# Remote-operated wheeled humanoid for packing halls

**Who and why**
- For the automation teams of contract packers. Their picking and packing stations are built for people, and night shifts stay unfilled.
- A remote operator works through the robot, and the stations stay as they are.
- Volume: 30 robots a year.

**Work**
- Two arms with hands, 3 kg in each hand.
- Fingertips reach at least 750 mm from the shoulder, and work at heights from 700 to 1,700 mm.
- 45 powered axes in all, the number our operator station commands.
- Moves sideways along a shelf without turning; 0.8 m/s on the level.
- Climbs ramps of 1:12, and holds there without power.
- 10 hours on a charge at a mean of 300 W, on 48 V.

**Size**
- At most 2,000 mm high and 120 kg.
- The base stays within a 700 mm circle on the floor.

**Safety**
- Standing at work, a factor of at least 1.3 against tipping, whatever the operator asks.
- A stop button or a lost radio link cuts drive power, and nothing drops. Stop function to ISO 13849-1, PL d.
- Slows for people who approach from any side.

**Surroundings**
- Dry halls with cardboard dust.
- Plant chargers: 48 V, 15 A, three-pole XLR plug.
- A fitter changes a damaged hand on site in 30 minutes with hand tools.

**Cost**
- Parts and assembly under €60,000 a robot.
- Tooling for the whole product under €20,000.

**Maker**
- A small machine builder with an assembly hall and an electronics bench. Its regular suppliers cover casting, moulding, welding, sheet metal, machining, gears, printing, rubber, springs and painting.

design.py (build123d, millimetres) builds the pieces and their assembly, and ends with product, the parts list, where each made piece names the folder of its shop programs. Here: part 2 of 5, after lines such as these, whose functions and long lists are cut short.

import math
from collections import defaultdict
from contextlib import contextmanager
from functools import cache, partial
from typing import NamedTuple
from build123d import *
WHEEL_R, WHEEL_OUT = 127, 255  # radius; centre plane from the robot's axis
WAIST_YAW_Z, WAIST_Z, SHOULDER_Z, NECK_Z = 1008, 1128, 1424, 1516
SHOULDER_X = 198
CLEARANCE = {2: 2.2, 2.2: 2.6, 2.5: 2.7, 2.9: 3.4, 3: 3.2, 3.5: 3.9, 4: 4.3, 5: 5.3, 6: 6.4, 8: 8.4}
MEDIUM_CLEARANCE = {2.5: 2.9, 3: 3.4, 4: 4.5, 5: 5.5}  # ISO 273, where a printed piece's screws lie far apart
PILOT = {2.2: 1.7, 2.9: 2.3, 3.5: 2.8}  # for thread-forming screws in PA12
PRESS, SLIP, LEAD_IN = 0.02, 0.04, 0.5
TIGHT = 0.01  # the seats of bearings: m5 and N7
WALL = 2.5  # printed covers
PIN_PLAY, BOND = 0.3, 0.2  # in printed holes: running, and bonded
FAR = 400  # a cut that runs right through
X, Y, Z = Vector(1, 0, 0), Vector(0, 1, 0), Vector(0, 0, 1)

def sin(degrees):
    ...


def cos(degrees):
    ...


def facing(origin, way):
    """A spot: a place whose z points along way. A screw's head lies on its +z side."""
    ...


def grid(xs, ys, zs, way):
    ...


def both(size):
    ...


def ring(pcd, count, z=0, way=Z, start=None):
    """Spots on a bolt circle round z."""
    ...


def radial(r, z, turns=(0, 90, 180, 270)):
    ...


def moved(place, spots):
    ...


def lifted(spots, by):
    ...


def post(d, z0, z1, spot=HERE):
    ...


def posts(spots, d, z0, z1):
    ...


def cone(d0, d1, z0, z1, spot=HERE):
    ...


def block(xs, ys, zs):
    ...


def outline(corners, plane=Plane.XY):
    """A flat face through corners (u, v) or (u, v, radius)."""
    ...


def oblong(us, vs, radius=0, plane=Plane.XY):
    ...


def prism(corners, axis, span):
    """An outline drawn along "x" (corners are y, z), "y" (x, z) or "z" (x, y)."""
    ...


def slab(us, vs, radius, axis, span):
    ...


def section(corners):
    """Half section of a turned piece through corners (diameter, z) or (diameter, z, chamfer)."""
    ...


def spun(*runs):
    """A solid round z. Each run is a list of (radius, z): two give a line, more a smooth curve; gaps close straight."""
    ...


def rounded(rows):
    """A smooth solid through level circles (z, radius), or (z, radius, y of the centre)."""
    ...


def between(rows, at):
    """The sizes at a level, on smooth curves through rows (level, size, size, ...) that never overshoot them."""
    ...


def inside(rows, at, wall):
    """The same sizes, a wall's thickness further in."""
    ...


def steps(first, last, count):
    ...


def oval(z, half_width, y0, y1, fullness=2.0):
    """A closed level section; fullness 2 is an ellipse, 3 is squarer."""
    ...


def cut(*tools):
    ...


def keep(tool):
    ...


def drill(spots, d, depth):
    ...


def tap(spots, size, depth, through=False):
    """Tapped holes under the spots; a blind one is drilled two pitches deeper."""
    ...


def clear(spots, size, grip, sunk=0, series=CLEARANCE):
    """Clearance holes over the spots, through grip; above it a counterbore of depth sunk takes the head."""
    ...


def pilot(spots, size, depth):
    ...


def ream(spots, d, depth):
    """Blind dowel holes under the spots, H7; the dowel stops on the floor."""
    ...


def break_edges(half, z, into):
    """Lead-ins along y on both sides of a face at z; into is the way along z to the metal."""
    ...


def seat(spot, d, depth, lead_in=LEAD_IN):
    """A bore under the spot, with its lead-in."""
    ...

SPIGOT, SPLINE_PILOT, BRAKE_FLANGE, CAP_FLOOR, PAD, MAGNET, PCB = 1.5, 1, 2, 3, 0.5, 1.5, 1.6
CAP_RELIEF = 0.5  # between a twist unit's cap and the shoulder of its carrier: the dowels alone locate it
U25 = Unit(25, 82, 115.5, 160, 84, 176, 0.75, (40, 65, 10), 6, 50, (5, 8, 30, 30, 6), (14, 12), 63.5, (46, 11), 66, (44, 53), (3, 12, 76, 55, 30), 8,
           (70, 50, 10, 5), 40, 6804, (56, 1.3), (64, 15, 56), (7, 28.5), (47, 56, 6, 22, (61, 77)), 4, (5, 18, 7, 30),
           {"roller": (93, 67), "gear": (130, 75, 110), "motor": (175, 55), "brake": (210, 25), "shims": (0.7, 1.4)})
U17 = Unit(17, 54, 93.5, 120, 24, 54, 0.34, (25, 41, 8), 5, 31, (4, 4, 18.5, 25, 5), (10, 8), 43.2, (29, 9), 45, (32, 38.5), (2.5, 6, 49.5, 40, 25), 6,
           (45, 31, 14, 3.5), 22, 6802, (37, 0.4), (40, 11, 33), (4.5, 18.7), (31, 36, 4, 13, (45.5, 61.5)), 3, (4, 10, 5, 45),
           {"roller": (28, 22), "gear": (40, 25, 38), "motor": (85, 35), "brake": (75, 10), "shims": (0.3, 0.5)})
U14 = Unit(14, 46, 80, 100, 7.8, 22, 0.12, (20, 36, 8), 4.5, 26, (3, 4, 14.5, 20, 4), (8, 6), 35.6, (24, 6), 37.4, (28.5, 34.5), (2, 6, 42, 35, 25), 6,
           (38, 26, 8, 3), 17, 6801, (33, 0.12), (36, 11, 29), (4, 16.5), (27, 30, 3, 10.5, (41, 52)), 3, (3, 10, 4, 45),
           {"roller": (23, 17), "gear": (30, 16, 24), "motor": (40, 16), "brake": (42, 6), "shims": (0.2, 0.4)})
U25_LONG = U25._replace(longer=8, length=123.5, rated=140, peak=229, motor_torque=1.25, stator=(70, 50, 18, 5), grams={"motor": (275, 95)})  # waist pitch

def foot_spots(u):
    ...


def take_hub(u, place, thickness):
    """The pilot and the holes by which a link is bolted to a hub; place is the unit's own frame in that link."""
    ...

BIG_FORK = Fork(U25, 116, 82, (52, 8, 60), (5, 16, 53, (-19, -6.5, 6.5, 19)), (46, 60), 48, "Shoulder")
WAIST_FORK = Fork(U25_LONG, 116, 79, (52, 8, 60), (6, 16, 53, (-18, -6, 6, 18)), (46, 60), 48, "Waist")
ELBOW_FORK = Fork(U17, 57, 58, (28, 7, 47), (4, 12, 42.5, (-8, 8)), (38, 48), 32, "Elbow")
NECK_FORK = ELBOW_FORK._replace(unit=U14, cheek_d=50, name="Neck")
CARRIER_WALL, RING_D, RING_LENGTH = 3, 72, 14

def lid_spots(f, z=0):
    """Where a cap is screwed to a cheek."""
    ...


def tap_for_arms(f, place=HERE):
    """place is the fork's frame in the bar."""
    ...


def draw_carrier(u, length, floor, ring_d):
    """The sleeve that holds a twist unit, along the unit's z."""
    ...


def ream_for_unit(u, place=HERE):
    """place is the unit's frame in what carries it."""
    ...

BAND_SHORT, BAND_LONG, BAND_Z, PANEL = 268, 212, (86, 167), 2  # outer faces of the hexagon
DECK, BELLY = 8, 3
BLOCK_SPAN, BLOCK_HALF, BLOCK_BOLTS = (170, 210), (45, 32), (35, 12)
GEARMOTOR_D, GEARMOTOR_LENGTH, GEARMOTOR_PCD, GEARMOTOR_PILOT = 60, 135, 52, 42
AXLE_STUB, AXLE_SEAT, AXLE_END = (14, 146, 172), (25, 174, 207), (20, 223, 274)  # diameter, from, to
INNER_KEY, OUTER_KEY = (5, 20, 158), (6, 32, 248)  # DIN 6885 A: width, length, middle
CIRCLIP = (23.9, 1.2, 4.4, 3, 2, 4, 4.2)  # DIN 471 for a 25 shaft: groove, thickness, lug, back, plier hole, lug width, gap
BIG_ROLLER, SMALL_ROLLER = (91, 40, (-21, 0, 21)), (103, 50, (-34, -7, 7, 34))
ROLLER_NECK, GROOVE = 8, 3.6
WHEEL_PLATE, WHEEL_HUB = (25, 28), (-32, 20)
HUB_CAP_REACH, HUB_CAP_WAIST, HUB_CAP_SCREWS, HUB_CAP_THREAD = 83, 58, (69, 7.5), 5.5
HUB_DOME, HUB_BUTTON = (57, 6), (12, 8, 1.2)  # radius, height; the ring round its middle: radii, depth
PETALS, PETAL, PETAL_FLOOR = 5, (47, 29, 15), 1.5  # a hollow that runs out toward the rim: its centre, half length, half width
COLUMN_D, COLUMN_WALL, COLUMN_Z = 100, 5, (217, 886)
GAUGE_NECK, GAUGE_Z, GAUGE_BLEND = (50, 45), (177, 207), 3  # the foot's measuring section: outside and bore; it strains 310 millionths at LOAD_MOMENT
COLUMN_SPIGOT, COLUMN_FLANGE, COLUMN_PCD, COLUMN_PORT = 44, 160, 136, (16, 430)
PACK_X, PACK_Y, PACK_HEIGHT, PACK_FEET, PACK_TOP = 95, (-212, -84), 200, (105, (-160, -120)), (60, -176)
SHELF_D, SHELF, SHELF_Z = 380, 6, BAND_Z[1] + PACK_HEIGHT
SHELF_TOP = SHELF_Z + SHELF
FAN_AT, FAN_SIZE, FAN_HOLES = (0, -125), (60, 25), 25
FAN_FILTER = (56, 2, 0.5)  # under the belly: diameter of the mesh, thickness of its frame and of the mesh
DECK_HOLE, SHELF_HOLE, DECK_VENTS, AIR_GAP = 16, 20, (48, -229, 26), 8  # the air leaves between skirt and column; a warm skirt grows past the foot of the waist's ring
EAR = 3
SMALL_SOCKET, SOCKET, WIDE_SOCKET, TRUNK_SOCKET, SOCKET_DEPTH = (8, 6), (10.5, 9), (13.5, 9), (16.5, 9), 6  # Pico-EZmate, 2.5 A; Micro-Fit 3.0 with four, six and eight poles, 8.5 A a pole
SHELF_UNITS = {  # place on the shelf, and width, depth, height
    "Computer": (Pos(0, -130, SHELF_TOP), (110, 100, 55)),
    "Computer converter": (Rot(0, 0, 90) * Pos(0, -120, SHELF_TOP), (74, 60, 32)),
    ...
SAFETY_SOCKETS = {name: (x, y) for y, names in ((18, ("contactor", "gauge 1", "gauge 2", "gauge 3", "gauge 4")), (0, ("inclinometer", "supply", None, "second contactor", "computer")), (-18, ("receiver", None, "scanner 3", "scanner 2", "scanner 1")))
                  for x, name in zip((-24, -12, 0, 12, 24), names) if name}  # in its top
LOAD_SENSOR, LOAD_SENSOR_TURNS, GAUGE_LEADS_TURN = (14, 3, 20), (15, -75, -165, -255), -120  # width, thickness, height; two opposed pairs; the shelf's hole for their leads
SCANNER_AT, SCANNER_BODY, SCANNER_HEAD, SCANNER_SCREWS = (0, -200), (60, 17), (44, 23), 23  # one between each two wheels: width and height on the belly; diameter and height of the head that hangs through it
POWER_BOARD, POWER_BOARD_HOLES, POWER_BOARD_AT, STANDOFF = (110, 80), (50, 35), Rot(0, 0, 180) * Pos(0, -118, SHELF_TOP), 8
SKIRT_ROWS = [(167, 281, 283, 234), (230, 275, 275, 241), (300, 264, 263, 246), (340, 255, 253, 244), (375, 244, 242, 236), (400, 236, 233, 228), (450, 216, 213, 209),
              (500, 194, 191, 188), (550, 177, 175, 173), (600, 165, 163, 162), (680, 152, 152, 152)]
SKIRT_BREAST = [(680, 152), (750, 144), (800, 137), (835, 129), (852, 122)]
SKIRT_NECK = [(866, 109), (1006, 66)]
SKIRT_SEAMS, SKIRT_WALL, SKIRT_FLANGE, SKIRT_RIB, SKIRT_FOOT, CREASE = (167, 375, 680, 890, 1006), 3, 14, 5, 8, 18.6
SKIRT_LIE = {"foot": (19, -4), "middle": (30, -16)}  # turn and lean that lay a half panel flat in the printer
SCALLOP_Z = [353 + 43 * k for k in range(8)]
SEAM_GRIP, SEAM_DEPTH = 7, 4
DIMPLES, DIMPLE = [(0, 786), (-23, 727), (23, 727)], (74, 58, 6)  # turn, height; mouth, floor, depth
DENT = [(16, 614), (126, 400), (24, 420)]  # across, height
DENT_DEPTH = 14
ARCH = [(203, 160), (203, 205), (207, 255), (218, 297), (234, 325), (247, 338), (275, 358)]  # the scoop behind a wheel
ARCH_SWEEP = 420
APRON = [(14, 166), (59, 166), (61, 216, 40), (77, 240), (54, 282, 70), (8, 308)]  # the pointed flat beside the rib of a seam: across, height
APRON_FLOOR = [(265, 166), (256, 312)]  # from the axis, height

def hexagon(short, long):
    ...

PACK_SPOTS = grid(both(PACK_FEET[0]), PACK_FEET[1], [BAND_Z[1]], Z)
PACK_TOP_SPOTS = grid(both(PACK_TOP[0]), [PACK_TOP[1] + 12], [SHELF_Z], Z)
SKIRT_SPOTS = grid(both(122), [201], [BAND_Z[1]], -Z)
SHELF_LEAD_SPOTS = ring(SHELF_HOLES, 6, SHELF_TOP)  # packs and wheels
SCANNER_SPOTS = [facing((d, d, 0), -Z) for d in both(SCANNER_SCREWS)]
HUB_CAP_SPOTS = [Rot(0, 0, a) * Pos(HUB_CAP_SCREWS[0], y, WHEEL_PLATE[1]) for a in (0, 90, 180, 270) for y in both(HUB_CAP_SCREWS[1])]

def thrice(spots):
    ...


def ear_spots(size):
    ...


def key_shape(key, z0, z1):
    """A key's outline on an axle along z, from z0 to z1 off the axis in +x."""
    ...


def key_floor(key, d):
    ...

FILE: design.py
def make_axle():
    (stub, z0, z1), (seat_d, z2, collar), (end, z3, z4) = AXLE_STUB, AXLE_SEAT, AXLE_END
    groove = z2 - CIRCLIP[1] - 0.1
    with BuildPart() as axle:
        revolve(section([(0, z0), (stub - PRESS, z0, 0.8), (stub - PRESS, z1 - 1), (seat_d, z1 - 1, LEAD_IN), (seat_d, groove), (CIRCLIP[0], groove), (CIRCLIP[0], z2), (seat_d + TIGHT, z2), (seat_d + TIGHT, collar),
                         (28.5, collar), (28.5, z3), (end - PRESS, z3), (end - PRESS, z4, 0.8), (0, z4)]), Axis.Z)
        cut(key_shape(INNER_KEY, key_floor(INNER_KEY, stub), stub), key_shape(OUTER_KEY, key_floor(OUTER_KEY, end), end))
        tap([Pos(0, 0, z4)], 8, 17)
    return axle.part


def key_place(key, d):
    return Plane((key_floor(key, d), 0, key[2]), x_dir=Z, z_dir=X).location


def make_key(key):
    width, length, _ = key
    with BuildPart() as piece:
        with BuildSketch():
            SlotOverall(length, width)
        extrude(amount=width)
        chamfer(piece.faces().sort_by(Axis.Z)[0].edges() + piece.faces().sort_by(Axis.Z)[-1].edges(), 0.3)
    return piece.part


def make_circlip():
    groove, thickness, lug, back, hole, wide, gap = CIRCLIP
    inner, across = groove / 2, gap / 2 + wide / 2
    with BuildPart() as clip:
        with BuildSketch() as flat:
            with Locations((0, 0.2 * back)):
                Circle(inner + 0.8 * back)
            with Locations((-across, -0.6 * inner), (across, -0.6 * inner)):
                Rectangle(wide, inner + lug, align=(Align.CENTER, Align.MAX))
            Circle(inner + lug, mode=Mode.INTERSECT)
            Circle(inner, mode=Mode.SUBTRACT)
            Rectangle(gap, inner + 2 * lug, align=(Align.CENTER, Align.MAX), mode=Mode.SUBTRACT)
            fillet(flat.vertices(), 0.15 * back)
            down = math.sqrt((inner + lug - hole) ** 2 - across ** 2)
            with Locations((-across, -down), (across, -down)):
                Circle(hole / 2, mode=Mode.SUBTRACT)
        extrude(amount=thickness)
    return clip.part


def make_gearmotor_case():
    z1 = BLOCK_SPAN[0]
    z0 = z1 - GEARMOTOR_LENGTH
    with BuildPart() as case:
        revolve(section([(0, z0), (GEARMOTOR_D - 6, z0, 2), (GEARMOTOR_D - 6, z0 + 28), (GEARMOTOR_D, z0 + 28), (GEARMOTOR_D, z1 - 52), (GEARMOTOR_D - 3, z1 - 52), (GEARMOTOR_D - 3, z1 - 48), (GEARMOTOR_D, z1 - 48), (GEARMOTOR_D, z1, 0.5),
                         (GEARMOTOR_PILOT, z1), (GEARMOTOR_PILOT, AXLE_SEAT[1] - 0.1, 0.4), (35.4, AXLE_SEAT[1] - 0.1), (35.4, z1), (21.1, z1), (21.1, z1 - 2), (26.1, z1 - 2), (26.1, z1 - 30), (0, z1 - 30)]), Axis.Z)
        drill(ring(GEARMOTOR_PCD, 4, z1), 5, 11)
    return case.part


def keyway(key, d, span):
    return block((0, key_floor(key, d) + key[0] + 0.2), both(key[0] / 2), span)


def make_gearmotor_output():
    z1 = BLOCK_SPAN[0]
    with BuildPart() as output:
        add([post(26, z1 - 29.95, z1 - 2.05), post(21, z1 - 5, z1)])
        cut(post(AXLE_STUB[0], z1 - 27, z1), keyway(INNER_KEY, AXLE_STUB[0], (z1 - 27, z1)))
    return output.part


def four_corners(reach, waist):
    """The hub's outline: four round corners joined by hollow sides."""
    edges = []
    for a in (0, 90, 180, 270):
        turn = lambda u, v, by=0: Vector(u, v).rotate(Axis.Z, a + by)
        edges += [Edge.make_three_point_arc(turn(reach - 5, -12), turn(reach, 0), turn(reach - 5, 12)), Edge.make_three_point_arc(turn(reach - 5, 12), turn(waist, 0, 45), turn(reach - 5, -12, 90))]
    return Face(Wire(edges))


def roller_places(roller):
    """The rollers' own z lies along the rim."""
    return [Rot(0, 0, a + (45 if roller is BIG_ROLLER else 0)) * Pos(roller[0], 0, 0) * Rot(90, 0, 0) for a in (0, 90, 180, 270)]


def bracket_grooves(roller):
    return [t for t in roller[2] if abs(t) < 10]


def make_wheel_frame():
    with BuildPart() as frame:
        for z in (-WHEEL_PLATE[1], WHEEL_PLATE[0]):
            extrude(four_corners(HUB_CAP_REACH - 2, HUB_CAP_WAIST - 2).translate(Z * z), WHEEL_PLATE[1] - WHEEL_PLATE[0], dir=Z)
        add([post(100, -WHEEL_PLATE[0], WHEEL_PLATE[0]), post(40, *WHEEL_HUB)])
        for roller in (BIG_ROLLER, SMALL_ROLLER):
            spoke = slab((48 - roller[0], 13), both(13), 6, "z", both(GROOVE / 2 - 0.3)).cut(post(2 * ROLLER_NECK + 0.1, -GROOVE, GROOVE))
            add([place * Pos(0, 0, t) * spoke for place in roller_places(roller) for t in bracket_grooves(roller)])
        cut(post(36, WHEEL_HUB[1], FAR), post(AXLE_END[0], -FAR, FAR), keyway(OUTER_KEY, AXLE_END[0], both(FAR)))
        add(posts(HUB_CAP_SPOTS, 8, -HUB_CAP_THREAD, 0))
        drill(HUB_CAP_SPOTS, 4, HUB_CAP_THREAD)
    return frame.part


def make_roller(roller):
    radius, half, grooves = roller
    tread = lambda t: math.sqrt(WHEEL_R ** 2 - t * t) - radius
    with BuildPart() as piece:
        add(rounded([(t, tread(t)) for t in steps(-half, half, 5)]))
        if roller is BIG_ROLLER:  # the small ones nest in its ends
            cut(*[cone(20, 2 * tread(half) - 4, half - 17, half, facing((0, 0, 0), way)) for way in (Z, -Z)])
        for t in grooves:
            floor = ROLLER_NECK if t in bracket_grooves(roller) else tread(t) - 5
            cut(post(WHEEL_R, t - GROOVE / 2, t + GROOVE / 2).cut(post(2 * floor, -half, half)))
    return piece.part


def make_hub_cap():
    (r, height), (outer, inner, depth), (centre, length, width) = HUB_DOME, HUB_BUTTON, PETAL
    z0, z1 = WHEEL_PLATE[1], WHEEL_PLATE[1] + 5
    petal = Solid.make_loft([Wire.make_ellipse(length + more, width + more, Plane((centre, 0, z1 + PETAL_FLOOR + 2 * more))) for more in (0, 3)], ruled=True)
    with BuildPart() as cap:
        extrude(four_corners(HUB_CAP_REACH, HUB_CAP_WAIST).translate(Z * z0), z1 - z0, dir=Z)
        add(Rot(0, 0, -10) * rounded([(z1 + height - (height + 0.3) * k * k, r * k) for k in (1, 0.75, 0.5, 0.3, 0.08)]))
        cut(*[Rot(0, 0, 12 + k * 360 / PETALS) * petal for k in range(PETALS)])
        cut(post(2 * outer, z1 + height - depth, FAR).cut(post(2 * inner, 0, FAR)), post(16, z0, z1 - 1))
        clear(HUB_CAP_SPOTS, 4, 3, 3, MEDIUM_CLEARANCE)
    return cap.part


def column_spots(z):
    return radial(COLUMN_D / 2, z)


COLUMN_SCREW_Z = (COLUMN_Z[0] + COLUMN_SPIGOT / 2, COLUMN_Z[1] - COLUMN_SPIGOT / 2)
COLUMN_BORE = COLUMN_D - 2 * COLUMN_WALL


def make_column():
    with BuildPart() as column:
        add(post(COLUMN_D, *COLUMN_Z))
        Hole(COLUMN_BORE / 2, 3 * FAR)
        drill(column_spots(COLUMN_SCREW_Z[0]) + column_spots(COLUMN_SCREW_Z[1]), CLEARANCE[6], COLUMN_WALL + 1)
        drill(radial(COLUMN_D / 2, COLUMN_PORT[1], [90]), COLUMN_PORT[0], COLUMN_WALL + 3)
    return column.part


def make_column_foot():
    """All the moment of the upper body passes through its thin neck, where it is measured."""
    (neck, bore), (z1, z2), spigot = GAUGE_NECK, GAUGE_Z, COLUMN_BORE - 0.3
    z0, z3, z4 = BAND_Z[1], COLUMN_Z[0], COLUMN_Z[0] + COLUMN_SPIGOT
    with BuildPart() as foot:
        revolve(section([(bore, z0), (COLUMN_FLANGE, z0, LEAD_IN), (COLUMN_FLANGE, z1, LEAD_IN), (neck, z1), (neck, z2), (COLUMN_D, z2), (COLUMN_D, z3), (spigot, z3), (spigot, z4, 1), (70, z4), (70, z3), (bore, z3)]), Axis.Z)
        fillet(foot.edges().filter_by(GeomType.CIRCLE).filter_by(lambda edge: math.isclose(edge.radius, neck / 2)), GAUGE_BLEND)
        clear(ring(COLUMN_PCD, 6, z0), 6, z1 - z0)
        tap(radial(spigot / 2, COLUMN_SCREW_Z[0]), 6, 11, through=True)
    return foot.part


def make_column_head():
    """The socket of the waist's yaw unit."""
    top, floor, spigot, bore = WAIST_YAW_Z - U25.roller_z, WAIST_YAW_Z - U25.length - CAP_RELIEF, COLUMN_BORE - 0.3, U25.barrel + SLIP
    z0 = COLUMN_Z[1] - COLUMN_SPIGOT
    with BuildPart() as head:
        revolve(section([(70, z0), (spigot, z0, 1), (spigot, COLUMN_Z[1]), (COLUMN_D, COLUMN_Z[1]), (COLUMN_D, top, LEAD_IN), (bore, top, 1), (bore, floor), (78, floor), (78, floor - 18), (70, floor - 18)]), Axis.Z)
        tap(radial(spigot / 2, COLUMN_SCREW_Z[1]), 6, 11, through=True)
        drill(column_spots(WAIST_YAW_Z - U25.side_z), CLEARANCE[U25.side_screw], 10)
        ream_for_unit(U25, YAW_UNIT_AT)
    return head.part


def make_load_sensor():
    """It lies on the neck of the column's foot, toward +y."""
    (width, thickness, height), neck = LOAD_SENSOR, GAUGE_NECK[0]
    with BuildPart() as sensor:
        add(slab(both(width / 2), both(height / 2), 3, "y", (0, neck / 2 + thickness)))
        cut(post(neck, *both(height)))
    return sensor.part


def make_scanner():
    """Its body lies on z = 0, and its window is the cone of its head."""
    (width, height), (d, drop) = SCANNER_BODY, SCANNER_HEAD
    with BuildPart() as scanner:
        extrude(oblong(both(width / 2), both(width / 2), 5), height, dir=Z)
        revolve(section([(0, 0), (d, 0), (d, -BELLY - 3), (d - 6, -drop, 2), (0, -drop)]), Axis.Z)
        drill(SCANNER_SPOTS, 4, 7)
        cut_sockets([(Pos(0, 0, height), SMALL_SOCKET)])
    return scanner.part


def make_battery_pack():
    z0 = BAND_Z[1]
    with BuildPart() as pack:
        extrude(oblong(both(PACK_X), PACK_Y, 8, Plane.XY.offset(z0)), PACK_HEIGHT, dir=Z)
        extrude(oblong(both(PACK_FEET[0] + 8), (PACK_FEET[1][0] - 9, PACK_FEET[1][1] + 9), 4, Plane.XY.offset(z0)), 4, dir=Z)
        add(block(both(14), (PACK_Y[1] - 1, PACK_Y[1] + 14), (SHELF_Z - 40, SHELF_Z - 20)))  # keyed socket
        clear(PACK_SPOTS, 6, 4)
        drill(PACK_TOP_SPOTS, 5, 10)
    return pack.part


def make_shelf():
    with BuildPart() as shelf:
        add(post(SHELF_D, SHELF_Z, SHELF_TOP))
        Hole(COLUMN_D / 2 + 1, FAR)
        drill(SHELF_LEAD_SPOTS, SHELF_HOLE, SHELF)
        clear(thrice(PACK_TOP_SPOTS), 5, SHELF)
        tap([place * spot for place, size in SHELF_UNITS.values() for spot in ear_spots(size)], 4, SHELF, through=True)
        tap(moved(POWER_BOARD_AT, POWER_BOARD_SPOTS), 3, SHELF, through=True)
    return shelf.part


POWER_BOARD_SPOTS = grid(both(POWER_BOARD_HOLES[0]), both(POWER_BOARD_HOLES[1]), [0], Z)


def cut_sockets(sockets):
    """Keyed sockets under spots; each is a spot and a size."""
    cut(*[spot * prism([(-w / 2, -h / 2), (w / 2, -h / 2), (w / 2, h / 2 - 2), (w / 2 - 2, h / 2), (-w / 2, h / 2)], "z", (-SOCKET_DEPTH, 0)) for spot, (w, h) in sockets])


def make_cased_unit(size, fins=0, sockets=()):
    """A bought unit in a case with two ears."""
    width, depth, height = size
    with BuildPart() as case:
        extrude(oblong(both(width / 2), both(depth / 2), 4), height, dir=Z)
        extrude(oblong(both(width / 2 + 12), both(8), 4), EAR, dir=Z)
        if fins:
            cut(*[block((x - 2, x + 2), both(depth), (height - 6, height)) for x in steps(10 - width / 2, width / 2 - 10, fins)])
        if sockets:
            cut_sockets(sockets)
        clear(ear_spots(size), 4, EAR)
    return case.part


def make_safety_controller():
    size = SHELF_UNITS["Safety controller"][1]
    return make_cased_unit(size, sockets=[(Pos(*at, size[2]), SMALL_SOCKET) for at in SAFETY_SOCKETS.values()])


def make_splitter(size, screws, sockets):
    """A fused box that hangs on two lugs. size: its width, the y of its ends, its height; the screws lie on y = 0."""
    width, ends, height = size
    with BuildPart() as case:
        extrude(oblong(both(width / 2), ends, 3), height, dir=Z)
        add([slab((x - 5.5, x + 5.5), (-5.5, ends[0] + 5), 4, "z", (0, EAR)) for x in both(screws)])
        cut_sockets(sockets.values())
        clear(lug_spots(screws), 4, EAR)
    return case.part


def lug_spots(half):
    return grid(both(half), [0], [0], Z)


def in_wall(origin, way):
    """A socket's spot in the wall of a box, with its width along the box's floor."""
    return Plane(origin, x_dir=Z.cross(way), z_dir=way).location


def make_power_board():
    with BuildPart() as board:
        extrude(oblong(both(POWER_BOARD[0] / 2), both(POWER_BOARD[1] / 2), 3), PCB, dir=Z)
        clear(POWER_BOARD_SPOTS, 3, PCB)
    return board.part


def make_fan():
    size, height = FAN_SIZE
    with BuildPart() as fan:
        extrude(oblong(both(size / 2), both(size / 2), 4), height, dir=Z)
        cut(post(size - 4, 0, height).cut(post(26, 0, height), *[Rot(0, 0, a) * Rot(35, 0, 0) * block((0, size), (0.3 * height, 0.3 * height + 1), (4, 22)) for a in range(0, 360, 72)]))
        drill([Pos(d, d, height) for d in both(FAN_HOLES)], 4, height)
    return fan.part


def make_fan_filter():
    """It hangs under z = 0. The mesh, drawn as a thin sheet, stands off the belly's slots, so that all of it breathes."""
    (mesh, frame, sheet), half = FAN_FILTER, FAN_SIZE[0] / 2
    with BuildPart() as piece:
        extrude(oblong(both(half), both(half), 4), frame, dir=-Z)
        cut(post(mesh, sheet - frame, 0))
        drill([Pos(d, d) for d in both(FAN_HOLES)], CLEARANCE[4], frame)
    return piece.part


# ---------------------------------------------------------------- skirt: one sector, centred on the wheel at +y
def polar(r, turn, z=0):
    """Turn counts from +y toward +x."""
    return Vector(r * sin(turn), r * cos(turn), z)


def skirt_section(z, wall):
    seam, crease, middle = inside(SKIRT_ROWS, z, wall)
    edge, past = 60 - CREASE, 60 + (2 if wall else 0)
    arcs = [[polar(seam, -past, z), polar((seam + crease) / 2 - 1, -60 + CREASE / 2, z), polar(crease, -edge, z)], [polar(crease, -edge, z), polar(middle, 0, z), polar(crease, edge, z)],
            [polar(crease, edge, z), polar((seam + crease) / 2 - 1, 60 - CREASE / 2, z), polar(seam, past, z)]]
    heart = Vector(0, -1 if wall else 0, z)
    return Wire([Edge.make_line(heart, arcs[0][0]), *(Edge.make_three_point_arc(*arc) for arc in arcs), Edge.make_line(arcs[2][2], heart)])


def skirt_body(z0, z1, wall=0):
    return Solid.make_loft([skirt_section(z, wall) for z in steps(z0, z1, 9)])


def seam_frame(side):
    """x leads from the seam into the sector and y outward; the other seam is its mirror image."""
    return Rot(0, 0, 60) if side < 0 else Rot(0, 0, -60)


def seam_spot(z, side):
    return seam_frame(side) * facing((0, between(SKIRT_ROWS, z)[0] - SEAM_DEPTH, z), X * -side)


def scallop(z, side, more=0):
    """The teardrop that leads a driver to a seam screw; with more, the plain boss behind it."""
    r = between(SKIRT_ROWS, z)[0]
    reach = 46 + r / 7
    start, end = Vector(-side * SEAM_GRIP, r - SEAM_DEPTH, z), Vector(-side * reach, math.sqrt((r - 2) ** 2 - reach ** 2) + 3, z)
    length, tail, nose = (end - start).length, 5.5 + more, 11 + more
    back = -SEAM_GRIP - 4 if more else 0
    tip = [(nose, length + nose), (0, length + nose)] if more else [(nose * cos(a), length + nose * sin(a)) for a in (0, 30, 60, 90)]
    drop = spun([(0, back), (tail, back)], [(tail, 0), (nose, length)], tip)
    return seam_frame(side) * Plane(start, x_dir=Y.cross(end - start).cross(end - start), z_dir=end - start).location * drop


def draw_seam_screws(z0, z1):
    heights = [z for z in SCALLOP_Z if z0 < z < z1]
    cut(*[scallop(z, side) for z in heights for side in (-1, 1)])
    clear([seam_spot(z, 1) for z in heights], 2.9, SEAM_GRIP, 30)
    cut(*posts([seam_spot(z, -1) for z in heights], PILOT[2.9], 0, SEAM_GRIP + 3))


def scallop_backs(z0, z1):
    return [scallop(z, side, WALL) for z in SCALLOP_Z if z0 < z < z1 for side in (-1, 1)]


def wheel_arch(more=0):
    scoop = spun([(ARCH_SWEEP + ARCH[0][0] - y + more, z) for y, z in ARCH], [(0, ARCH[-1][1]), (0, ARCH[0][1])])
    return Pos(0, ARCH_SWEEP + ARCH[0][0]) * scoop


def apron(side, more=0):
    (y0, z0), (y1, z1) = APRON_FLOOR
    flat = prism([(y0 - more, z0), (y0 + 40, z0), (y0 + 40, z1 + more), (y1 - more, z1 + more)], "x", (side * 5, -side * 90))
    if not more:
        flat &= prism([(-side * x, *rest) for x, *rest in APRON], "y", (0, FAR))
    return seam_frame(side) * flat


def dent(side, more=0):
    """One of the two three-cornered hollows over a wheel."""
    corners = [Vector(side * x, math.sqrt(between(SKIRT_ROWS, z)[2] ** 2 - x * x), z) for x, z in DENT]
    middle = sum(corners, Vector()) / 3
    out = (corners[1] - corners[0]).cross(corners[2] - corners[0]).normalized()
    plane = Plane(middle, z_dir=out if out.Y > 0 else -out)
    flat = [plane.to_local_coords(p) for p in corners]
    rims = [outline([(p.X * k, p.Y * k, 4 * k) for p in flat], plane.offset(lift - more)).outer_wire() for k, lift in ((0.4, -DENT_DEPTH), (1.6, 22))]
    return Solid.make_loft(rims, ruled=True)


def skirt_mouth(z):
    """The opening in the flanges by which two tiers are bonded."""
    return post(2 * (between(SKIRT_ROWS, z)[2] - SKIRT_FLANGE + 1), z - SKIRT_RIB - 1, z + SKIRT_RIB + 1)


@cache
def skirt_foot():
    z0, z1 = SKIRT_SEAMS[:2]
    room = skirt_body(z0 + SKIRT_FOOT, z1 - SKIRT_RIB, SKIRT_WALL).cut(wheel_arch(SKIRT_WALL), apron(-1, SKIRT_WALL), apron(1, SKIRT_WALL), *scallop_backs(z0, z1))
    room -= block(both(SKIRT_RIB), (0, FAR), (z0, z1)) - skirt_body(z0, z1, SKIRT_FLANGE).cut(wheel_arch(SKIRT_FLANGE))  # the flanges that are bonded
    with BuildPart() as tier:
        add(skirt_body(z0, z1))
        cut(wheel_arch(), apron(-1), apron(1))
        cut(room)
        cut(prism(hexagon(245, 192), "z", (z0 - 1, z0 + SKIRT_FOOT + 1)), skirt_mouth(z1))
        draw_seam_screws(z0, z1)
        pilot(SKIRT_SPOTS, 3.5, SKIRT_FOOT)
    return tier.part


@cache
def skirt_middle():
    z0, z1 = SKIRT_SEAMS[1:3]
    room = skirt_body(z0 + SKIRT_RIB, z1 - SKIRT_RIB, SKIRT_WALL).cut(dent(-1, 4), *scallop_backs(z0, z1)).cut(dent(1, 4))
    room -= block(both(SKIRT_RIB), (0, FAR), (z0, z1)) - skirt_body(z0, z1, SKIRT_FLANGE)  # the flanges that are bonded
    with BuildPart() as tier:
        add(skirt_body(z0, z1))
        cut(dent(-1))
        cut(dent(1))
        cut(room)
        cut(skirt_mouth(z0), skirt_mouth(z1))
        draw_seam_screws(z0, z1)
    return tier.part


def skirt_dimples(more=0):
    """Their floors follow the skirt."""
    cups = [cone(DIMPLE[1] - 20 + 2 * more, DIMPLE[0] + 12 + 2 * more, -18, 4, facing(polar(between(SKIRT_BREAST, z)[0], turn, z), polar(1, turn, 0.14))) for turn, z in DIMPLES]
    core = skirt_top_body(DIMPLE[2] + more)
    return [cup.cut(core) for cup in cups]


def skirt_top_body(wall):
    (z1, r1), (z2, r2) = SKIRT_NECK
    breast = [(z, r - wall) for z, r in SKIRT_BREAST[:-1]] + [(SKIRT_BREAST[-1][0] - wall / 2, SKIRT_BREAST[-1][1] - wall)]
    neck = spun([(0, breast[-1][0]), breast[-1][::-1]], [(r1 - wall, z1 - wall / 2), (r2 - wall, z2)], [(0, z2)])
    return Rot(0, 0, 140) * rounded(breast).fuse(Rot(0, 0, 130) * neck)


def make_upper_skirt(word):
    """The breast with its dimples, or the top, which closes round the column."""
    z0, z1 = SKIRT_SEAMS[2:4] if word == "breast" else SKIRT_SEAMS[3:]
    (z2, r2), (z3, r3) = SKIRT_NECK
    waist = round(r2 + (r3 - r2) * (SKIRT_SEAMS[3] - z2) / (z3 - z2)) - SKIRT_FLANGE
    mouths = (SKIRT_BREAST[0][1] - SKIRT_FLANGE, waist) if word == "breast" else (waist, COLUMN_D / 2 + AIR_GAP)
    room = skirt_top_body(SKIRT_WALL).cut(*skirt_dimples(SKIRT_WALL)) & block(both(FAR), both(FAR), (z0 + SKIRT_WALL, z1 - SKIRT_WALL))
    with BuildPart() as tier:
        add(skirt_top_body(0))
        cut(*skirt_dimples())
        cut(room)
        cut(*[post(2 * r, z - SKIRT_WALL - 1, z + SKIRT_WALL + 1) for r, z in zip(mouths, (z0, z1))])
        keep(prism([(0, 0), tuple(polar(FAR, 60))[:2], (0, FAR), tuple(polar(FAR, -60))[:2]], "z", (z0, z1)))
    return tier.part


def skirt_lie(word, hand):
    turn, lean = SKIRT_LIE[word]
    return Rot(lean, 0, 0) * Rot(0, 0, hand * turn)


def make_lower_skirt(word, hand):
    # The two wide tiers are printed in halves, which are bonded and filled before painting
    whole = skirt_foot() if word == "foot" else skirt_middle()
    with BuildPart() as half:
        add(skirt_lie(word, hand) * (whole & block((0, hand * FAR), both(FAR), (0, SKIRT_SEAMS[-1]))))
    return half.part

# ---------------------------------------------------------------- waist
RING_TOP, RING_SIZES, RING_FLAT, RING_RIM = 1036, (108, 132), 50, 8
PEDESTAL_SPOTS = grid(both(53), [0], [RING_TOP], -Z) + grid(both(50), both(17), [RING_TOP], -Z)
PEDESTAL_BORE = 40
WAIST_ROWS = [(RING_TOP, 67), (1110, 83), (1180, 83)]  # height, radius
WAIST_R, WAIST_FOOT, WAIST_SIDE, WAIST_CAP = 46, 49, 76, (80, 9)
WAIST_SLOT = (36, 1102, 1087)  # half width, floor, and the floor at the face
COLLAR_SIZE = (34.5, 39.5)
WAIST_BLOCK = (40, 36, (WAIST_Z + U25.foot[0], 1191))
WAIST_LEADS = ((-15, 16), (33, 8))  # x and diameter of the holes in that block
WAIST_COVER_SPOTS = grid([WAIST_FORK.bar_half], both(14), [1057], X)
WAIST_COVER_HOLES = grid([WAIST_SIDE], both(40), [1087], X) + grid([WAIST_SIDE], [0], [1080], X)
COLLAR_SPOTS = grid([-18], both(20), [WAIST_BLOCK[2][0]], Z)


def in_hinge(u, foot):
    """The frame of a unit that lies along x as a hinge's barrel, with its foot toward foot."""
    return Plane((-u.span / 2, 0, 0), x_dir=foot.cross(X), z_dir=X).location


WAIST_FORK_AT = Pos(0, 0, WAIST_Z) * Rot(180, 0, 0)
WAIST_UNIT_AT = Pos(0, 0, WAIST_Z) * in_hinge(U25_LONG, Z)
YAW_UNIT_AT = Pos(0, 0, WAIST_YAW_Z) * Rot(180, 0, 0)


def cheek_place(f, side):
    return Plane((side * f.gap / 2, 0, 0), x_dir=Y * side, z_dir=X * side).location


def lid_place(f, side):
    return cheek_place(f, side) * Pos(0, 0, f.outside - f.gap / 2)

def make_waist_ring():
    foot, rim = RING_SIZES
    with BuildPart() as piece:
        revolve(section([(0, WAIST_YAW_Z), (foot, WAIST_YAW_Z), (rim, RING_TOP - RING_RIM), (rim, RING_TOP), (0, RING_TOP)]), Axis.Z)
        keep(block(both(FAR), both(RING_FLAT), (WAIST_YAW_Z, RING_TOP)))
        take_hub(U25, YAW_UNIT_AT, RING_TOP - WAIST_YAW_Z)
        clear(PEDESTAL_SPOTS, 5, RING_RIM, 30)
    return piece.part


def make_waist_pedestal():
    f, top = WAIST_FORK, WAIST_Z - WAIST_FORK.bar[0]
    with BuildPart() as pedestal:
        add(block(both(f.bar_half), both(f.bar_width / 2), (RING_TOP, top)))
        seat(Pos(0, 0, top), PEDESTAL_BORE, top - RING_TOP)
        break_edges(f.bar_half, top, -1)
        tap_for_arms(f, WAIST_FORK_AT)
        tap(PEDESTAL_SPOTS, 5, 12)
        tap(WAIST_COVER_SPOTS + moved(Rot(0, 0, 180), WAIST_COVER_SPOTS), 3, 7)
    return pedestal.part


def waist_body(wall):
    r, foot, z0 = WAIST_R - wall, WAIST_FOOT - wall, RING_TOP - wall
    barrel = Rot(0, 0, 180) * spun([(0, z0)], *[[(radius - wall, min(z, z0) if z == RING_TOP else z)] for z, radius in WAIST_ROWS], [(0, WAIST_ROWS[-1][0])])
    side = Wire([Edge.make_line((-1, -foot, z0), (-1, foot, z0)), Edge.make_line((-1, foot, z0), (-1, r, WAIST_Z)),
                 Edge.make_three_point_arc((-1, r, WAIST_Z), (-1, 0, WAIST_Z + r), (-1, -r, WAIST_Z)), Edge.make_line((-1, -r, WAIST_Z), (-1, -foot, z0))])
    return Solid.extrude(Face(side), X * (WAIST_SIDE - wall + 1)) & barrel


def make_waist_cover():
    """The left half; the right one is the same, turned round."""
    half, floor, lip = WAIST_SLOT
    lid = WAIST_FORK_AT * lid_place(WAIST_FORK, 1)
    spots, rise = moved(lid, lid_spots(WAIST_FORK)), WAIST_SIDE - WAIST_FORK.outside
    slot = lambda y, z: outline([(-half, z, 26), (half, z, 26), (half, 1200), (-half, 1200)], Plane.XZ.offset(y)).outer_wire()
    skin = waist_body(0).fuse(lid * spun([(0, rise - 1), (WAIST_CAP[0] / 2, rise - 1)], [(WAIST_CAP[0] / 2, rise + 2), (0, rise + WAIST_CAP[1])]))
    sills = [block((-2, half + 3), (side * 37.5, side * 60), (lip - 4, floor + 8)) for side in (-1, 1)]
    room = waist_body(WALL).cut(*posts(spots, 8, 0, 20), *posts(WAIST_COVER_SPOTS, 10, 0, 20), *sills)
    with BuildPart() as cover:
        add(skin)
        cut(room, block((-5, 0), both(FAR), (1000, 1200)), post(42, 0, rise - 1.5, lid))  # the last clears the hub's screws
        cut(Solid.make_loft([slot(-50, lip - 2), slot(-36, floor), slot(36, floor), slot(50, lip - 2)], ruled=True))
        clear(spots, 2.5, 5, 20, MEDIUM_CLEARANCE)
        clear(WAIST_COVER_SPOTS, 3, 4, 20, MEDIUM_CLEARANCE)
        drill(WAIST_COVER_HOLES, 5, 18)
    return cover.part


def make_waist_collar():
    top, (half, depth) = WAIST_BLOCK[2][0], COLLAR_SIZE
    foot = WAIST_UNIT_AT * block(both(U25.foot[1] / 2 + 2), (0, 60), (U25.spline[1] - 0.2, U25.housing_end + 0.2))
    with BuildPart() as collar:
        extrude(Face(oval(WAIST_Z + 12, half, -depth, depth, 3)), top - WAIST_Z - 12, dir=Z)
        cut(post(U25.barrel + 0.4, -10, 130, WAIST_UNIT_AT), foot)
        cut(block((-24, 0), both(13), (WAIST_Z, top)), block((-40, 0), both(13), (WAIST_Z, top - 2)), block((30, 40), both(4), (WAIST_Z, top)))  # for the leads
        pilot(COLLAR_SPOTS, 2.9, 9)
        drill([facing((0, side * depth, top - 5), Y * side) for side in (-1, 1)], 7, 8)
    return collar.part


# ---------------------------------------------------------------- chest
PLATE_Y, PLATE = 36, 6
PLATE_EDGE = [(40, 1175, 3), (40, 1290, 20), (72, 1345, 6), (72, 1377, 3), (20, 1377, 3), (20, 1467, 3)]
BRIDGE = (86, (1363, SHOULDER_Z - U25.foot[0]))
NECK_BLOCK, NECK_GRIP = (18, (1445, NECK_Z - U14.foot[0])), 15
NECK_LEAD = (26, 8)  # y and diameter of the hole in that block
PITCH_FACE = SHOULDER_X - BIG_FORK.bar[1]
PITCH_UNITS_AT = [Rot(0, 0, a) * Plane((PITCH_FACE, 0, SHOULDER_Z), x_dir=Y, z_dir=-X).location for a in (0, 180)]
NECK_UNIT_AT = Pos(0, 0, NECK_Z) * in_hinge(U14, -Z)
PLATE_SCREWS = {"waist": (5, both(31), [1183]), "bridge": (5, both(42), [1370]), "neck": (4, both(13), [1450, 1461])}
PLATE_DOWELS, PLATE_DOWEL = {"waist": (both(7), [1183]), "bridge": (both(28), [1370])}, (6, 12)  # they locate the plates and bear the waist's torque
SPLITTER, SPLITTER_AT = (52, 84, 30), Plane((0, PLATE_Y, 1276), x_dir=X, z_dir=-Y).location
BUS_SOCKETS = {
    **{name: (in_wall((x, SPLITTER[1] / 2, 16), Y), size) for name, x, size in (("right arm", -16, WIDE_SOCKET), ("camera", 0, SOCKET), ("left arm", 16, WIDE_SOCKET))},
    **{name: (in_wall((x, -SPLITTER[1] / 2, 16), -Y), size) for name, x, size in (("drives", -15, TRUNK_SOCKET), ("data", 8, WIDE_SOCKET))},
    **{name: (in_wall((side * SPLITTER[0] / 2, y, 16), X * side), SOCKET)
       for name, side, y in (("neck yaw", -1, 31), ("right shoulder", -1, 15), ("neck pitch", 1, 31), ("left shoulder", 1, 15), ("waist pitch", 1, -28))},
}
SHELL_SCREW, STRIP_SCREWS, BIB_SCREWS = (62, 1360), (17, 1183), (6, 1477)
CHEST_ROWS = [(1175, 89, 73), (1211, 106, 84), (1252, 119, 94), (1295, 124, 98), (1337, 122, 95), (1380, 106, 85), (1430, 60, 64)]  # height, half width, half depth
CHEST_FULLNESS, CHEST_TOP, STRIP_HALF, STRIP = 2.2, {-1: 1430, 1: 1407}, 25, 11
STRIP_SCREW_DEPTH = 4
CHEST_SCALLOPS = {-1: (1211, 1252, 1295, 1337, 1380, 1420), 1: (1211, 1252, 1295, 1337, 1380)}
SCOOP = (92, 122, 88)  # under each shoulder: x where it begins and ends, and its radius there
CHEST_DIMPLES, CHEST_DIMPLE = {1293: (-33, 0, 33), 1224: (-19, 19)}, (60, 50, 5)  # turns from the side at each height; mouth, floor, depth
NECK_PLATE_Z, NECK_PLATE_GRIP = (1431, 1467), 4
NECK_PLATE_FACE, NECK_PLATE_WING = (26, (61, 47)), (47, (56, 52, 45))  # half width; y from the foot up
BIB_HALF, BIB_TAB = 25, (10, 43, 1498)  # the tab on its slope: half width, y, top
BIB_SIDE = [(-PLATE_Y, 1467.5), (-44, 1467.5), (-44, 1484, 3), (-24, 1505, 0.8), (-22.5, 1502), (-PLATE_Y, 1490)]
COWL_R, COWL_X = 44.5, (47.5, 99.5)
COWL_EDGE = [(26, 1458), (26, 1494), (58, 1505), (COWL_X[1], 1473), (COWL_X[1], 1458)]
COWL_GROOVE = [(41.2, 12), (39.4, 17), (50, 17), (50, 12)]  # y, height over the axis
COWL_HALF, COWL_SLOT = (41, 12), (33, 31, 1467)  # at its foot and its ridge; the slot beside the bib: x, y, floor


def plate_spots(which, side):
    _, xs, zs = PLATE_SCREWS[which]
    return grid(xs, [side * PLATE_Y], zs, Y * side)


def plate_dowel_spots(which):
    xs, zs = PLATE_DOWELS[which]
    return [spot for side in (-1, 1) for spot in grid(xs, [side * PLATE_Y], zs, Y * side)]


def make_waist_block():
    half, depth, (z0, z1) = WAIST_BLOCK
    with BuildPart() as piece:
        extrude(oblong(both(half), both(depth), 2, Plane.XY.offset(z0)), z1 - z0, dir=Z)
        clear(moved(WAIST_UNIT_AT, foot_spots(U25)), 6, 8, z1 - z0 - 8)
        clear(COLLAR_SPOTS, 2.9, 5, z1 - z0 - 5)
        for x, d in WAIST_LEADS:
            drill([Pos(x, 0, z1)], d, z1 - z0)
        tap(plate_spots("waist", -1) + plate_spots("waist", 1), 5, 12)
        ream(plate_dowel_spots("waist"), PLATE_DOWEL[0], PLATE_DOWEL[1] - PLATE)
    return piece.part


PLATE_DOWEL_HOLES = [spot for xs, zs in PLATE_DOWELS.values() for spot in grid(xs, zs, [PLATE], Z)]


def make_chest_plate():
    """Drawn flat, with the height along y."""
    with BuildPart() as plate:
        extrude(outline(PLATE_EDGE + [(-x, z, r) for x, z, r in PLATE_EDGE[::-1]]), PLATE, dir=Z)
        cut(slab(both(22), (1208, 1268), 10, "z", both(FAR)), slab(both(26), (1284, 1346), 10, "z", both(FAR)))
        for size, xs, zs in PLATE_SCREWS.values():
            clear(grid(xs, zs, [0], Z), size, PLATE)
        drill(PLATE_DOWEL_HOLES, PLATE_DOWEL[0], PLATE)
        for x, z in (SHELL_SCREW, STRIP_SCREWS):
            tap(grid(both(x), [z], [PLATE], Z), 3, PLATE, through=True)
        tap(moved(Pos(0, SPLITTER_AT.position.Z, PLATE), ear_spots(SPLITTER)), 4, PLATE, through=True)
    return plate.part


def make_shoulder_bridge():
    half, (z0, z1) = BRIDGE
    with BuildPart() as bridge:
        extrude(oblong(both(half), both(PLATE_Y), 4, Plane.XY.offset(z0)), z1 - z0, dir=Z)
        cut(slab(both(32), both(26), 8, "z", (z0, z1)))
        drill(grid(both(50), [0], [z1], Z), 9, z1 - z0)  # for the leads
        clear([at * spot for at in PITCH_UNITS_AT for spot in foot_spots(U25)], 6, 8, z1 - z0 - 8)
        tap(plate_spots("bridge", -1) + plate_spots("bridge", 1), 5, 12)
        ream(plate_dowel_spots("bridge"), PLATE_DOWEL[0], PLATE_DOWEL[1] - PLATE)
    return bridge.part


def bib_spots(side):
    return grid(both(BIB_SCREWS[0]), [side * PLATE_Y], [BIB_SCREWS[1]], Y * side)


def make_neck_block():
    half, (z0, z1) = NECK_BLOCK
    with BuildPart() as piece:
        extrude(oblong(both(half), both(PLATE_Y), 2, Plane.XY.offset(z0)), z1 - z0, dir=Z)
        clear(moved(NECK_UNIT_AT, foot_spots(U14)), 3, NECK_GRIP, z1 - z0 - NECK_GRIP)
        drill([Pos(0, NECK_LEAD[0], z1)], NECK_LEAD[1], z1 - z0)
        tap(plate_spots("neck", -1) + plate_spots("neck", 1), 4, 9)
        tap(bib_spots(-1) + bib_spots(1), 3, 7)
    return piece.part


def make_neck_plate():
    """It clamps a chest plate to the neck's block and spans the gap between the cowls. The front one; the rear one is the same, turned round."""
    (z0, z1), back = NECK_PLATE_Z, -PLATE_Y - PLATE
    (half, (foot, top)), (reach, bulge) = NECK_PLATE_FACE, NECK_PLATE_WING
    with BuildPart() as plate:
        with BuildSketch(Plane.YZ):
            with BuildLine():
                wing = ThreePointArc(*[(-y, z) for y, z in zip(bulge, steps(z0, z1, 3))])
                Polyline(wing @ 1, (back, z1), (back, z0), wing @ 0)
            make_face()
        extrude(amount=reach, both=True)
        add(prism([(back, z0), (-foot, z0), (-top, z1), (back, z1)], "x", both(half)))
        clear(lifted(plate_spots("neck", -1), PLATE), 4, NECK_PLATE_GRIP, 20)
    return plate.part


def make_neck_bib():
    """The front one; the rear one is the same, turned round."""
    (half, face, top), foot = BIB_TAB, BIB_SIDE[0][1]
    with BuildPart() as bib:
        add(prism(BIB_SIDE, "x", both(BIB_HALF)))
        add(prism([(-face, 1480), (1 - face, top, 3), (-29, top), (-PLATE_Y - 2, 1490), (-PLATE_Y - 2, 1480)], "x", both(half)))
        add([prism([(-PLATE_Y - 1, foot), (-15, foot), (-15, 1494), (-23.5, 1502), (-PLATE_Y - 1, 1489)], "x", (side * (BIB_HALF - 2), side * BIB_HALF)) for side in (-1, 1)])
        cut(block(both(5), (-28, 0), (1490, 1510)))  # for the head's cables
        clear(bib_spots(-1), 3, 4.5, 4)
    return bib.part


def chest_body(z0, z1, wall=0):
    return Solid.make_loft([oval(z, a, -b, b, CHEST_FULLNESS) for z in steps(z0, z1, 12) for a, b in [inside(CHEST_ROWS, z, wall)]])


def chest_depth(x, z):
    a, b = between(CHEST_ROWS, z)
    return b * (1 - (x / a) ** CHEST_FULLNESS) ** (1 / CHEST_FULLNESS)


def strip_spots(side, hand=1):
    return [facing((hand * STRIP_HALF, side * (chest_depth(STRIP_HALF, z) - STRIP_SCREW_DEPTH), z), X * hand) for z in CHEST_SCALLOPS[side]]


def chest_scallops(more=0):
    drops = []
    for side, heights in CHEST_SCALLOPS.items():
        for z in heights:
            reach = min(68, between(CHEST_ROWS, z)[0] - 22)
            start, end = Vector(STRIP_HALF + 4, side * (chest_depth(STRIP_HALF, z) - STRIP_SCREW_DEPTH), z), Vector(reach, side * (chest_depth(reach, z) + 1.5), z)
            length, tail, nose, back = (end - start).length, 4.8 + more, 7.5 + more, -8 if more else 0
            drop = spun([(0, back), (tail, back)], [(tail, 0), (nose, length)], [(nose * cos(a), length + nose * sin(a)) for a in (0, 30, 60, 90)])
            drops.append(Plane(start, x_dir=(Y * side).cross(end - start).cross(end - start) * -1, z_dir=end - start).location * drop)
    return drops


def chest_dimples(more=0):
    cups = []
    for z, turns in CHEST_DIMPLES.items():
        for turn in turns:
            a, b = between(CHEST_ROWS, z)
            r = ((cos(turn) / a) ** CHEST_FULLNESS + abs(sin(turn) / b) ** CHEST_FULLNESS) ** (-1 / CHEST_FULLNESS)
            spot = Vector(r * cos(turn), r * sin(turn), z)
            out = Vector((spot.X / a) ** (CHEST_FULLNESS - 1) / a, math.copysign(abs(spot.Y / b) ** (CHEST_FULLNESS - 1) / b, turn), 0).normalized() - Z * (between(CHEST_ROWS, z + 1)[0] - a)
            cups.append(cone(CHEST_DIMPLE[1] + more, CHEST_DIMPLE[0] + 22 + more, -CHEST_DIMPLE[2] - 3.5 - more, 2 - more, facing(spot, out)))
    return cups


def shoulder_scoop(more=0):
    r = COWL_R + 1 + more
    return facing((0, 0, SHOULDER_Z), X) * spun([(0, -5), (r, -5)], [(r, SCOOP[0] - more), (SCOOP[2] + more, SCOOP[1] - more)], [(SCOOP[2] + more, 140), (0, 140)])


def shell_spots():
    return [facing((SHELL_SCREW[0], side * (PLATE_Y + PLATE), SHELL_SCREW[1]), Y * side) for side in (-1, 1)]


@cache
def make_left_chest_shell():
    z0, top = CHEST_ROWS[0][0], CHEST_TOP[-1]
    room = chest_body(z0 + WALL, top - WALL, WALL).cut(block((-FAR, FAR), (0, FAR), (CHEST_TOP[1] - WALL, 1500)), block((-FAR, 15), both(FAR), (1100, 1500)))
    room = room.cut(shoulder_scoop(WALL)).cut(*chest_dimples(WALL)).cut(*chest_scallops(2)).cut(*posts(shell_spots(), 10, 0, 60))
    with BuildPart() as shell:
        add(chest_body(z0, top))
        cut(block((-FAR, STRIP_HALF), both(FAR), (1100, 1500)), block((-FAR, FAR), (0, FAR), (CHEST_TOP[1], 1500)))
        cut(shoulder_scoop())
        cut(*chest_dimples())
        cut(room)
        cut(*chest_scallops())
        cut(block((0, BRIDGE[0] + 2), both(PLATE_Y + PLATE), (1350, 1500)), block((0, 41), both(PLATE_Y + PLATE + 4), (z0 - 1, z0 + 5)))
        clear(strip_spots(-1) + strip_spots(1), 2.9, 4, 20)
        clear(shell_spots(), 3, 5, 60)
    return shell.part


def chest_strip_spots(side):
    return grid(both(STRIP_SCREWS[0]), [side * (PLATE_Y + PLATE)], [STRIP_SCREWS[1]], Y * side)


STRIP_GRIP = 30


def make_chest_strip(side):
    z0, z1 = CHEST_ROWS[0][0], CHEST_TOP[side]
    edge = lambda less: [Vector(-STRIP_HALF, side * (chest_depth(STRIP_HALF, z) - less), z) for z in steps(z0, z1, 9)]
    face, back = edge(-0.6), edge(STRIP)
    with BuildPart() as strip:
        extrude(Face(Wire([Edge.make_spline(face), Edge.make_line(face[-1], back[-1]), Edge.make_spline(back[::-1]), Edge.make_line(back[0], face[0])])), 2 * STRIP_HALF, dir=X)
        add(block(both(STRIP_HALF - 1), (side * (PLATE_Y + PLATE), side * 68), (z0, z0 + 14)))
        pilot(strip_spots(side, -1) + strip_spots(side, 1), 2.9, 10)
        clear(chest_strip_spots(side), 3, STRIP_GRIP, 10)
    return strip.part


def cowl_spots():
    return moved(PITCH_UNITS_AT[0], radial(U25.barrel / 2, U25.side_z, (0, 180)))


def make_shoulder_cowl():
    """The left one; the right one is the same, turned round."""
    axis, (foot, ridge), (x, y, floor) = facing((0, 0, SHOULDER_Z), X), COWL_HALF, COWL_SLOT
    wedge = lambda wall: prism([(x - wall * (x > 90) - wall * (x < 30), z - wall) for x, z in COWL_EDGE], "y", both(FAR)) & prism(
        [(-foot + wall, 1430), (foot - wall, 1430), (foot - wall, 1461), (ridge - wall, 1506), (wall - ridge, 1506), (wall - foot, 1461)], "x", (0, FAR))
    neck = lambda more: post(NECK_FORK.cheek_d + 3 + 2 * more, 0, 57 + more, facing((0, 0, NECK_Z), X))
    slots = lambda more: [post(7 + 2 * more, floor - more, NECK_Z, Pos(x, side * y)) for side in (-1, 1)]
    with BuildPart() as cowl:
        add([post(2 * COWL_R, *COWL_X, axis), wedge(0), block(COWL_X, both(foot - 6), (SHOULDER_Z + 15, 1459))])
        cut(neck(0), post(U25.barrel + 0.6, 0, 130, axis).cut(*posts(cowl_spots(), 10, 0.05, 2)))  # it bears on a pad at each screw
        cut((wedge(WALL) & block((0, FAR), both(foot - 6 - WALL), (0, NECK_Z))).cut(neck(WALL), *slots(2)), *slots(0))
        cut(block((0, BRIDGE[0] + 2), both(30), (1360, SHOULDER_Z - 20)))
        clear(cowl_spots(), 4, 2, 3)
        cut(*[prism([(side * y, SHOULDER_Z + z) for y, z in COWL_GROOVE], "x", (58, 88)) for side in (-1, 1)])
    return cowl.part


# ---------------------------------------------------------------- neck and head, drawn at their heights, facing -y
NECK_FACE = NECK_Z + ELBOW_FORK.bar[1]
NECK_CARRIER, HEAD_LEAD = (110, 9), (-4.5, -21.4, 6)  # length, floor; x, y and diameter of the unit's feed
NECK_UNIT_TURN = Rot(0, 0, 180)  # in its carrier, so that its feed rises in front of the camera
NECK_TUBE, NECK_BAND = ((36, 1579), (40, 1667.5)), (1648, 1664, 38, 41, 12)
HEAD_ROWS = [(1557, 10, -94, -78), (1563, 27, -101, -63), (1574, 42, -105, -44), (1589, 52, -108, -18), (1605, 57, -111, 14), (1622, 62, -114, 40), (1642, 67, -117, 55), (1666, 72, -121, 63),
             (1690, 75, -123, 67), (1712, 74, -122, 64), (1735, 67, -115, 55), (1754, 56, -102, 39), (1767, 42, -86, 19), (1775, 23, -63, -5), (1778, 5, -39, -27)]  # height, half width, front, back
HEAD_MIDDLE, HEAD_HALF = Vector(0, -38, 1668), Vector(65, 80, 100)
HEAD_FULLNESS = 2.15
VISOR_SEAM, HEAD_BAND, HEAD_RIM, HEAD_FLOOR, CREST = -75, (-42, -24), (1668, 1686), 1680, 4
FRAME_WALL, LEDGE = 7, 9
PORT, PORT_BORDER, PORT_Y = [(-30, 1684), (30, 1684), (0, 1727)], [(-47, 1686), (47, 1686), (0, 1740)], (41, 43, 45)
VISOR_SCREW_Z = (1610, 1657, 1704)
FACE_SPOTS = grid(both(62), [HEAD_BAND[0]], [1716], Y) + grid(both(30), [HEAD_BAND[0]], [1759], Y)
SKULL_AIMS = [(8.5, 25, 1757), (71, -19, 1718), (58, 25, 1691)]
CAMERA_AT, CAMERA = Pos(0, 27, HEAD_FLOOR), (30, 16, 32)
CHIN_CAMERA_AT, CHIN_CAMERA = facing((0, -100.5, 1570), (0, -cos(35), -sin(35))), (7, 16, 2.5)  # it watches the hands; diameter, length, pinhole
EYES_AT, EYE_NOSE = grid(both(32), [-115], [1690], -Y), 4  # a stereo pair looks ahead through pinholes
NECK_SEAM, NECK_POCKETS = 112, (1590, 1636)  # turn; heights


def make_neck_carrier():
    length, floor = NECK_CARRIER
    with BuildPart() as carrier:
        draw_carrier(U17, length, floor, RING_D)
        ream_for_unit(U17, NECK_UNIT_TURN)
        tap(moved(Pos(0, 0, -NECK_FACE), head_floor_spots()), 5, floor, through=True)
        drill([Pos(*HEAD_LEAD[:2], length)], HEAD_LEAD[2], floor)
    return carrier.part


def neck_tube_spots():
    return radial(U17.barrel / 2 + CARRIER_WALL, NECK_FACE + U17.side_z, (90, 270))


def make_neck_tube():
    (r0, z0), (r1, z1) = NECK_TUBE
    bore, step, band = U17.barrel + 2 * CARRIER_WALL + 0.2, NECK_BAND[0], 2 * NECK_BAND[2] - 0.2
    with BuildPart() as tube:
        revolve(section([(2 * r0 - 5, z0), (2 * r0, z0), (2 * r1, step), (band, step), (band, z1), (bore, z1), (bore, z1 - 3), (band - 5, z1 - 3)]), Axis.Z)
        add(posts(neck_tube_spots(), 9, 0, 6))
        clear(neck_tube_spots(), 3, 4, 8)
        skin = lambda z: r0 + (r1 - r0) * (z - z0) / (step - z0)
        cut(Rot(0, 0, NECK_SEAM) * prism([(r0 - 0.6, z0), (r1, z0), (r1 + 1, step), (r1 - 0.6, step)], "y", both(0.4)))
        cut(*[post(5, -14, 14, Rot(0, 0, NECK_SEAM) * facing((skin(z) + 1.2, 0, z), Y)) for z in NECK_POCKETS])
    return tube.part


def make_neck_band():
    z0, z1, bore, outside, gap = NECK_BAND
    with BuildPart() as band:
        revolve(section([(2 * bore, z0), (2 * outside, z0, 0.8), (2 * outside, z1, 0.8), (2 * bore, z1)]), Axis.Z)
        cut(block(both(gap), (0, FAR), (z0, z1)))
    return band.part


@cache
def head_body(wall=0):
    k = [1 - wall / half for half in HEAD_HALF]
    toward = lambda value, axis: tuple(HEAD_MIDDLE)[axis] + (value - tuple(HEAD_MIDDLE)[axis]) * k[axis]
    return Solid.make_loft([oval(toward(z, 2), half * k[0], toward(front, 1), toward(back, 1), HEAD_FULLNESS) for z, half, front, back in HEAD_ROWS])


def visor_spots():
    spots = []
    for z in VISOR_SCREW_Z:
        half, front, back = between(HEAD_ROWS, z)
        x = half * (1 - abs((2 * VISOR_SEAM - front - back) / (back - front)) ** HEAD_FULLNESS) ** (1 / HEAD_FULLNESS)
        spots += grid(both(round(x - 4.5)), [VISOR_SEAM], [z], -Y)
    return spots


def head_slice(y0, y1, z0=1500):
    return block(both(FAR), (y0, y1), (z0, 1800))


def make_eye_camera(more=0):
    """The tip of its nose is z = 0."""
    d, length, pinhole = CHIN_CAMERA
    with BuildPart() as camera:
        revolve(section([(0, 0), (pinhole + more, 0), (d + more, -EYE_NOSE), (d + more, -EYE_NOSE - length), (0, -EYE_NOSE - length)]), Axis.Z)
    return camera.part


def make_face_visor():
    d, length, pinhole = CHIN_CAMERA
    room = head_body(WALL).cut(*posts(visor_spots(), 9, -1, 40), post(d + 4, -10, 5, CHIN_CAMERA_AT), *posts(EYES_AT, d + 4, -14, 5))
    socket = make_eye_camera(BOND)
    with BuildPart() as visor:
        add(head_body() & head_slice(-FAR, VISOR_SEAM))
        cut(room)
        cut(post(d + 0.2, -length, 0, CHIN_CAMERA_AT), cone(pinhole, pinhole + 6, -0.1, 6, CHIN_CAMERA_AT))
        cut(*[eye * socket for eye in EYES_AT])
        cut(*posts(EYES_AT, pinhole + BOND, 0, 5))
        clear(visor_spots(), 2.2, 3, 40)
    return visor.part


def make_face_rim():
    room = head_body(WALL).cut(*posts(visor_spots(), 12, -10, 1), *posts(FACE_SPOTS, 26, -12, 1))
    with BuildPart() as rim:
        add(head_body() & head_slice(VISOR_SEAM, HEAD_BAND[0]))
        cut(room)
        pilot(visor_spots(), 2.2, 8)
        pilot(FACE_SPOTS, 2.9, 9)
    return rim.part


def skull_zone(hand, inset=0):
    """Where a blue shell lies in the yellow frame."""
    (x0, z0), (_, z1) = PORT_BORDER[1:]
    z_rim, x_crest = HEAD_RIM[1] + inset, CREST + inset
    run, shift = x0 / (z1 - z0), inset * math.hypot(x0, z1 - z0) / (z1 - z0)
    corners = [(x0 + shift - inset * run, z_rim), (FAR, z_rim), (FAR, 1800), (x_crest, 1800), (x_crest, z1 - (x_crest - shift) / run)]
    return prism([(hand * x, z) for x, z in corners], "y", (HEAD_BAND[1] + inset, FAR))


@cache
def skull_spots(hand):
    """On the frame's ledge, square to it."""
    spots = []
    for x, y, z in SKULL_AIMS:
        aim, centre = Vector(hand * x, y, z), Vector(hand * min(x, 8.5), min(y, -19), min(z, 1718))
        point, normal = max(head_body(WALL).find_intersection_points(Axis(centre, aim - centre)), key=lambda hit: (hit[0] - centre).dot(aim - centre))
        spots.append(facing(point, normal))
    return spots


def port(y0, y1, inset=0):
    middle = sum((Vector(*p) for p in PORT), Vector()) / 3
    return prism([(*tuple(middle + (Vector(*p) - middle) * (1 - inset / 15))[:2], 2) for p in PORT], "y", (y0, y1))


def head_floor_spots():
    return grid(both(20), both(8), [NECK_FACE + NECK_CARRIER[0]], Z)
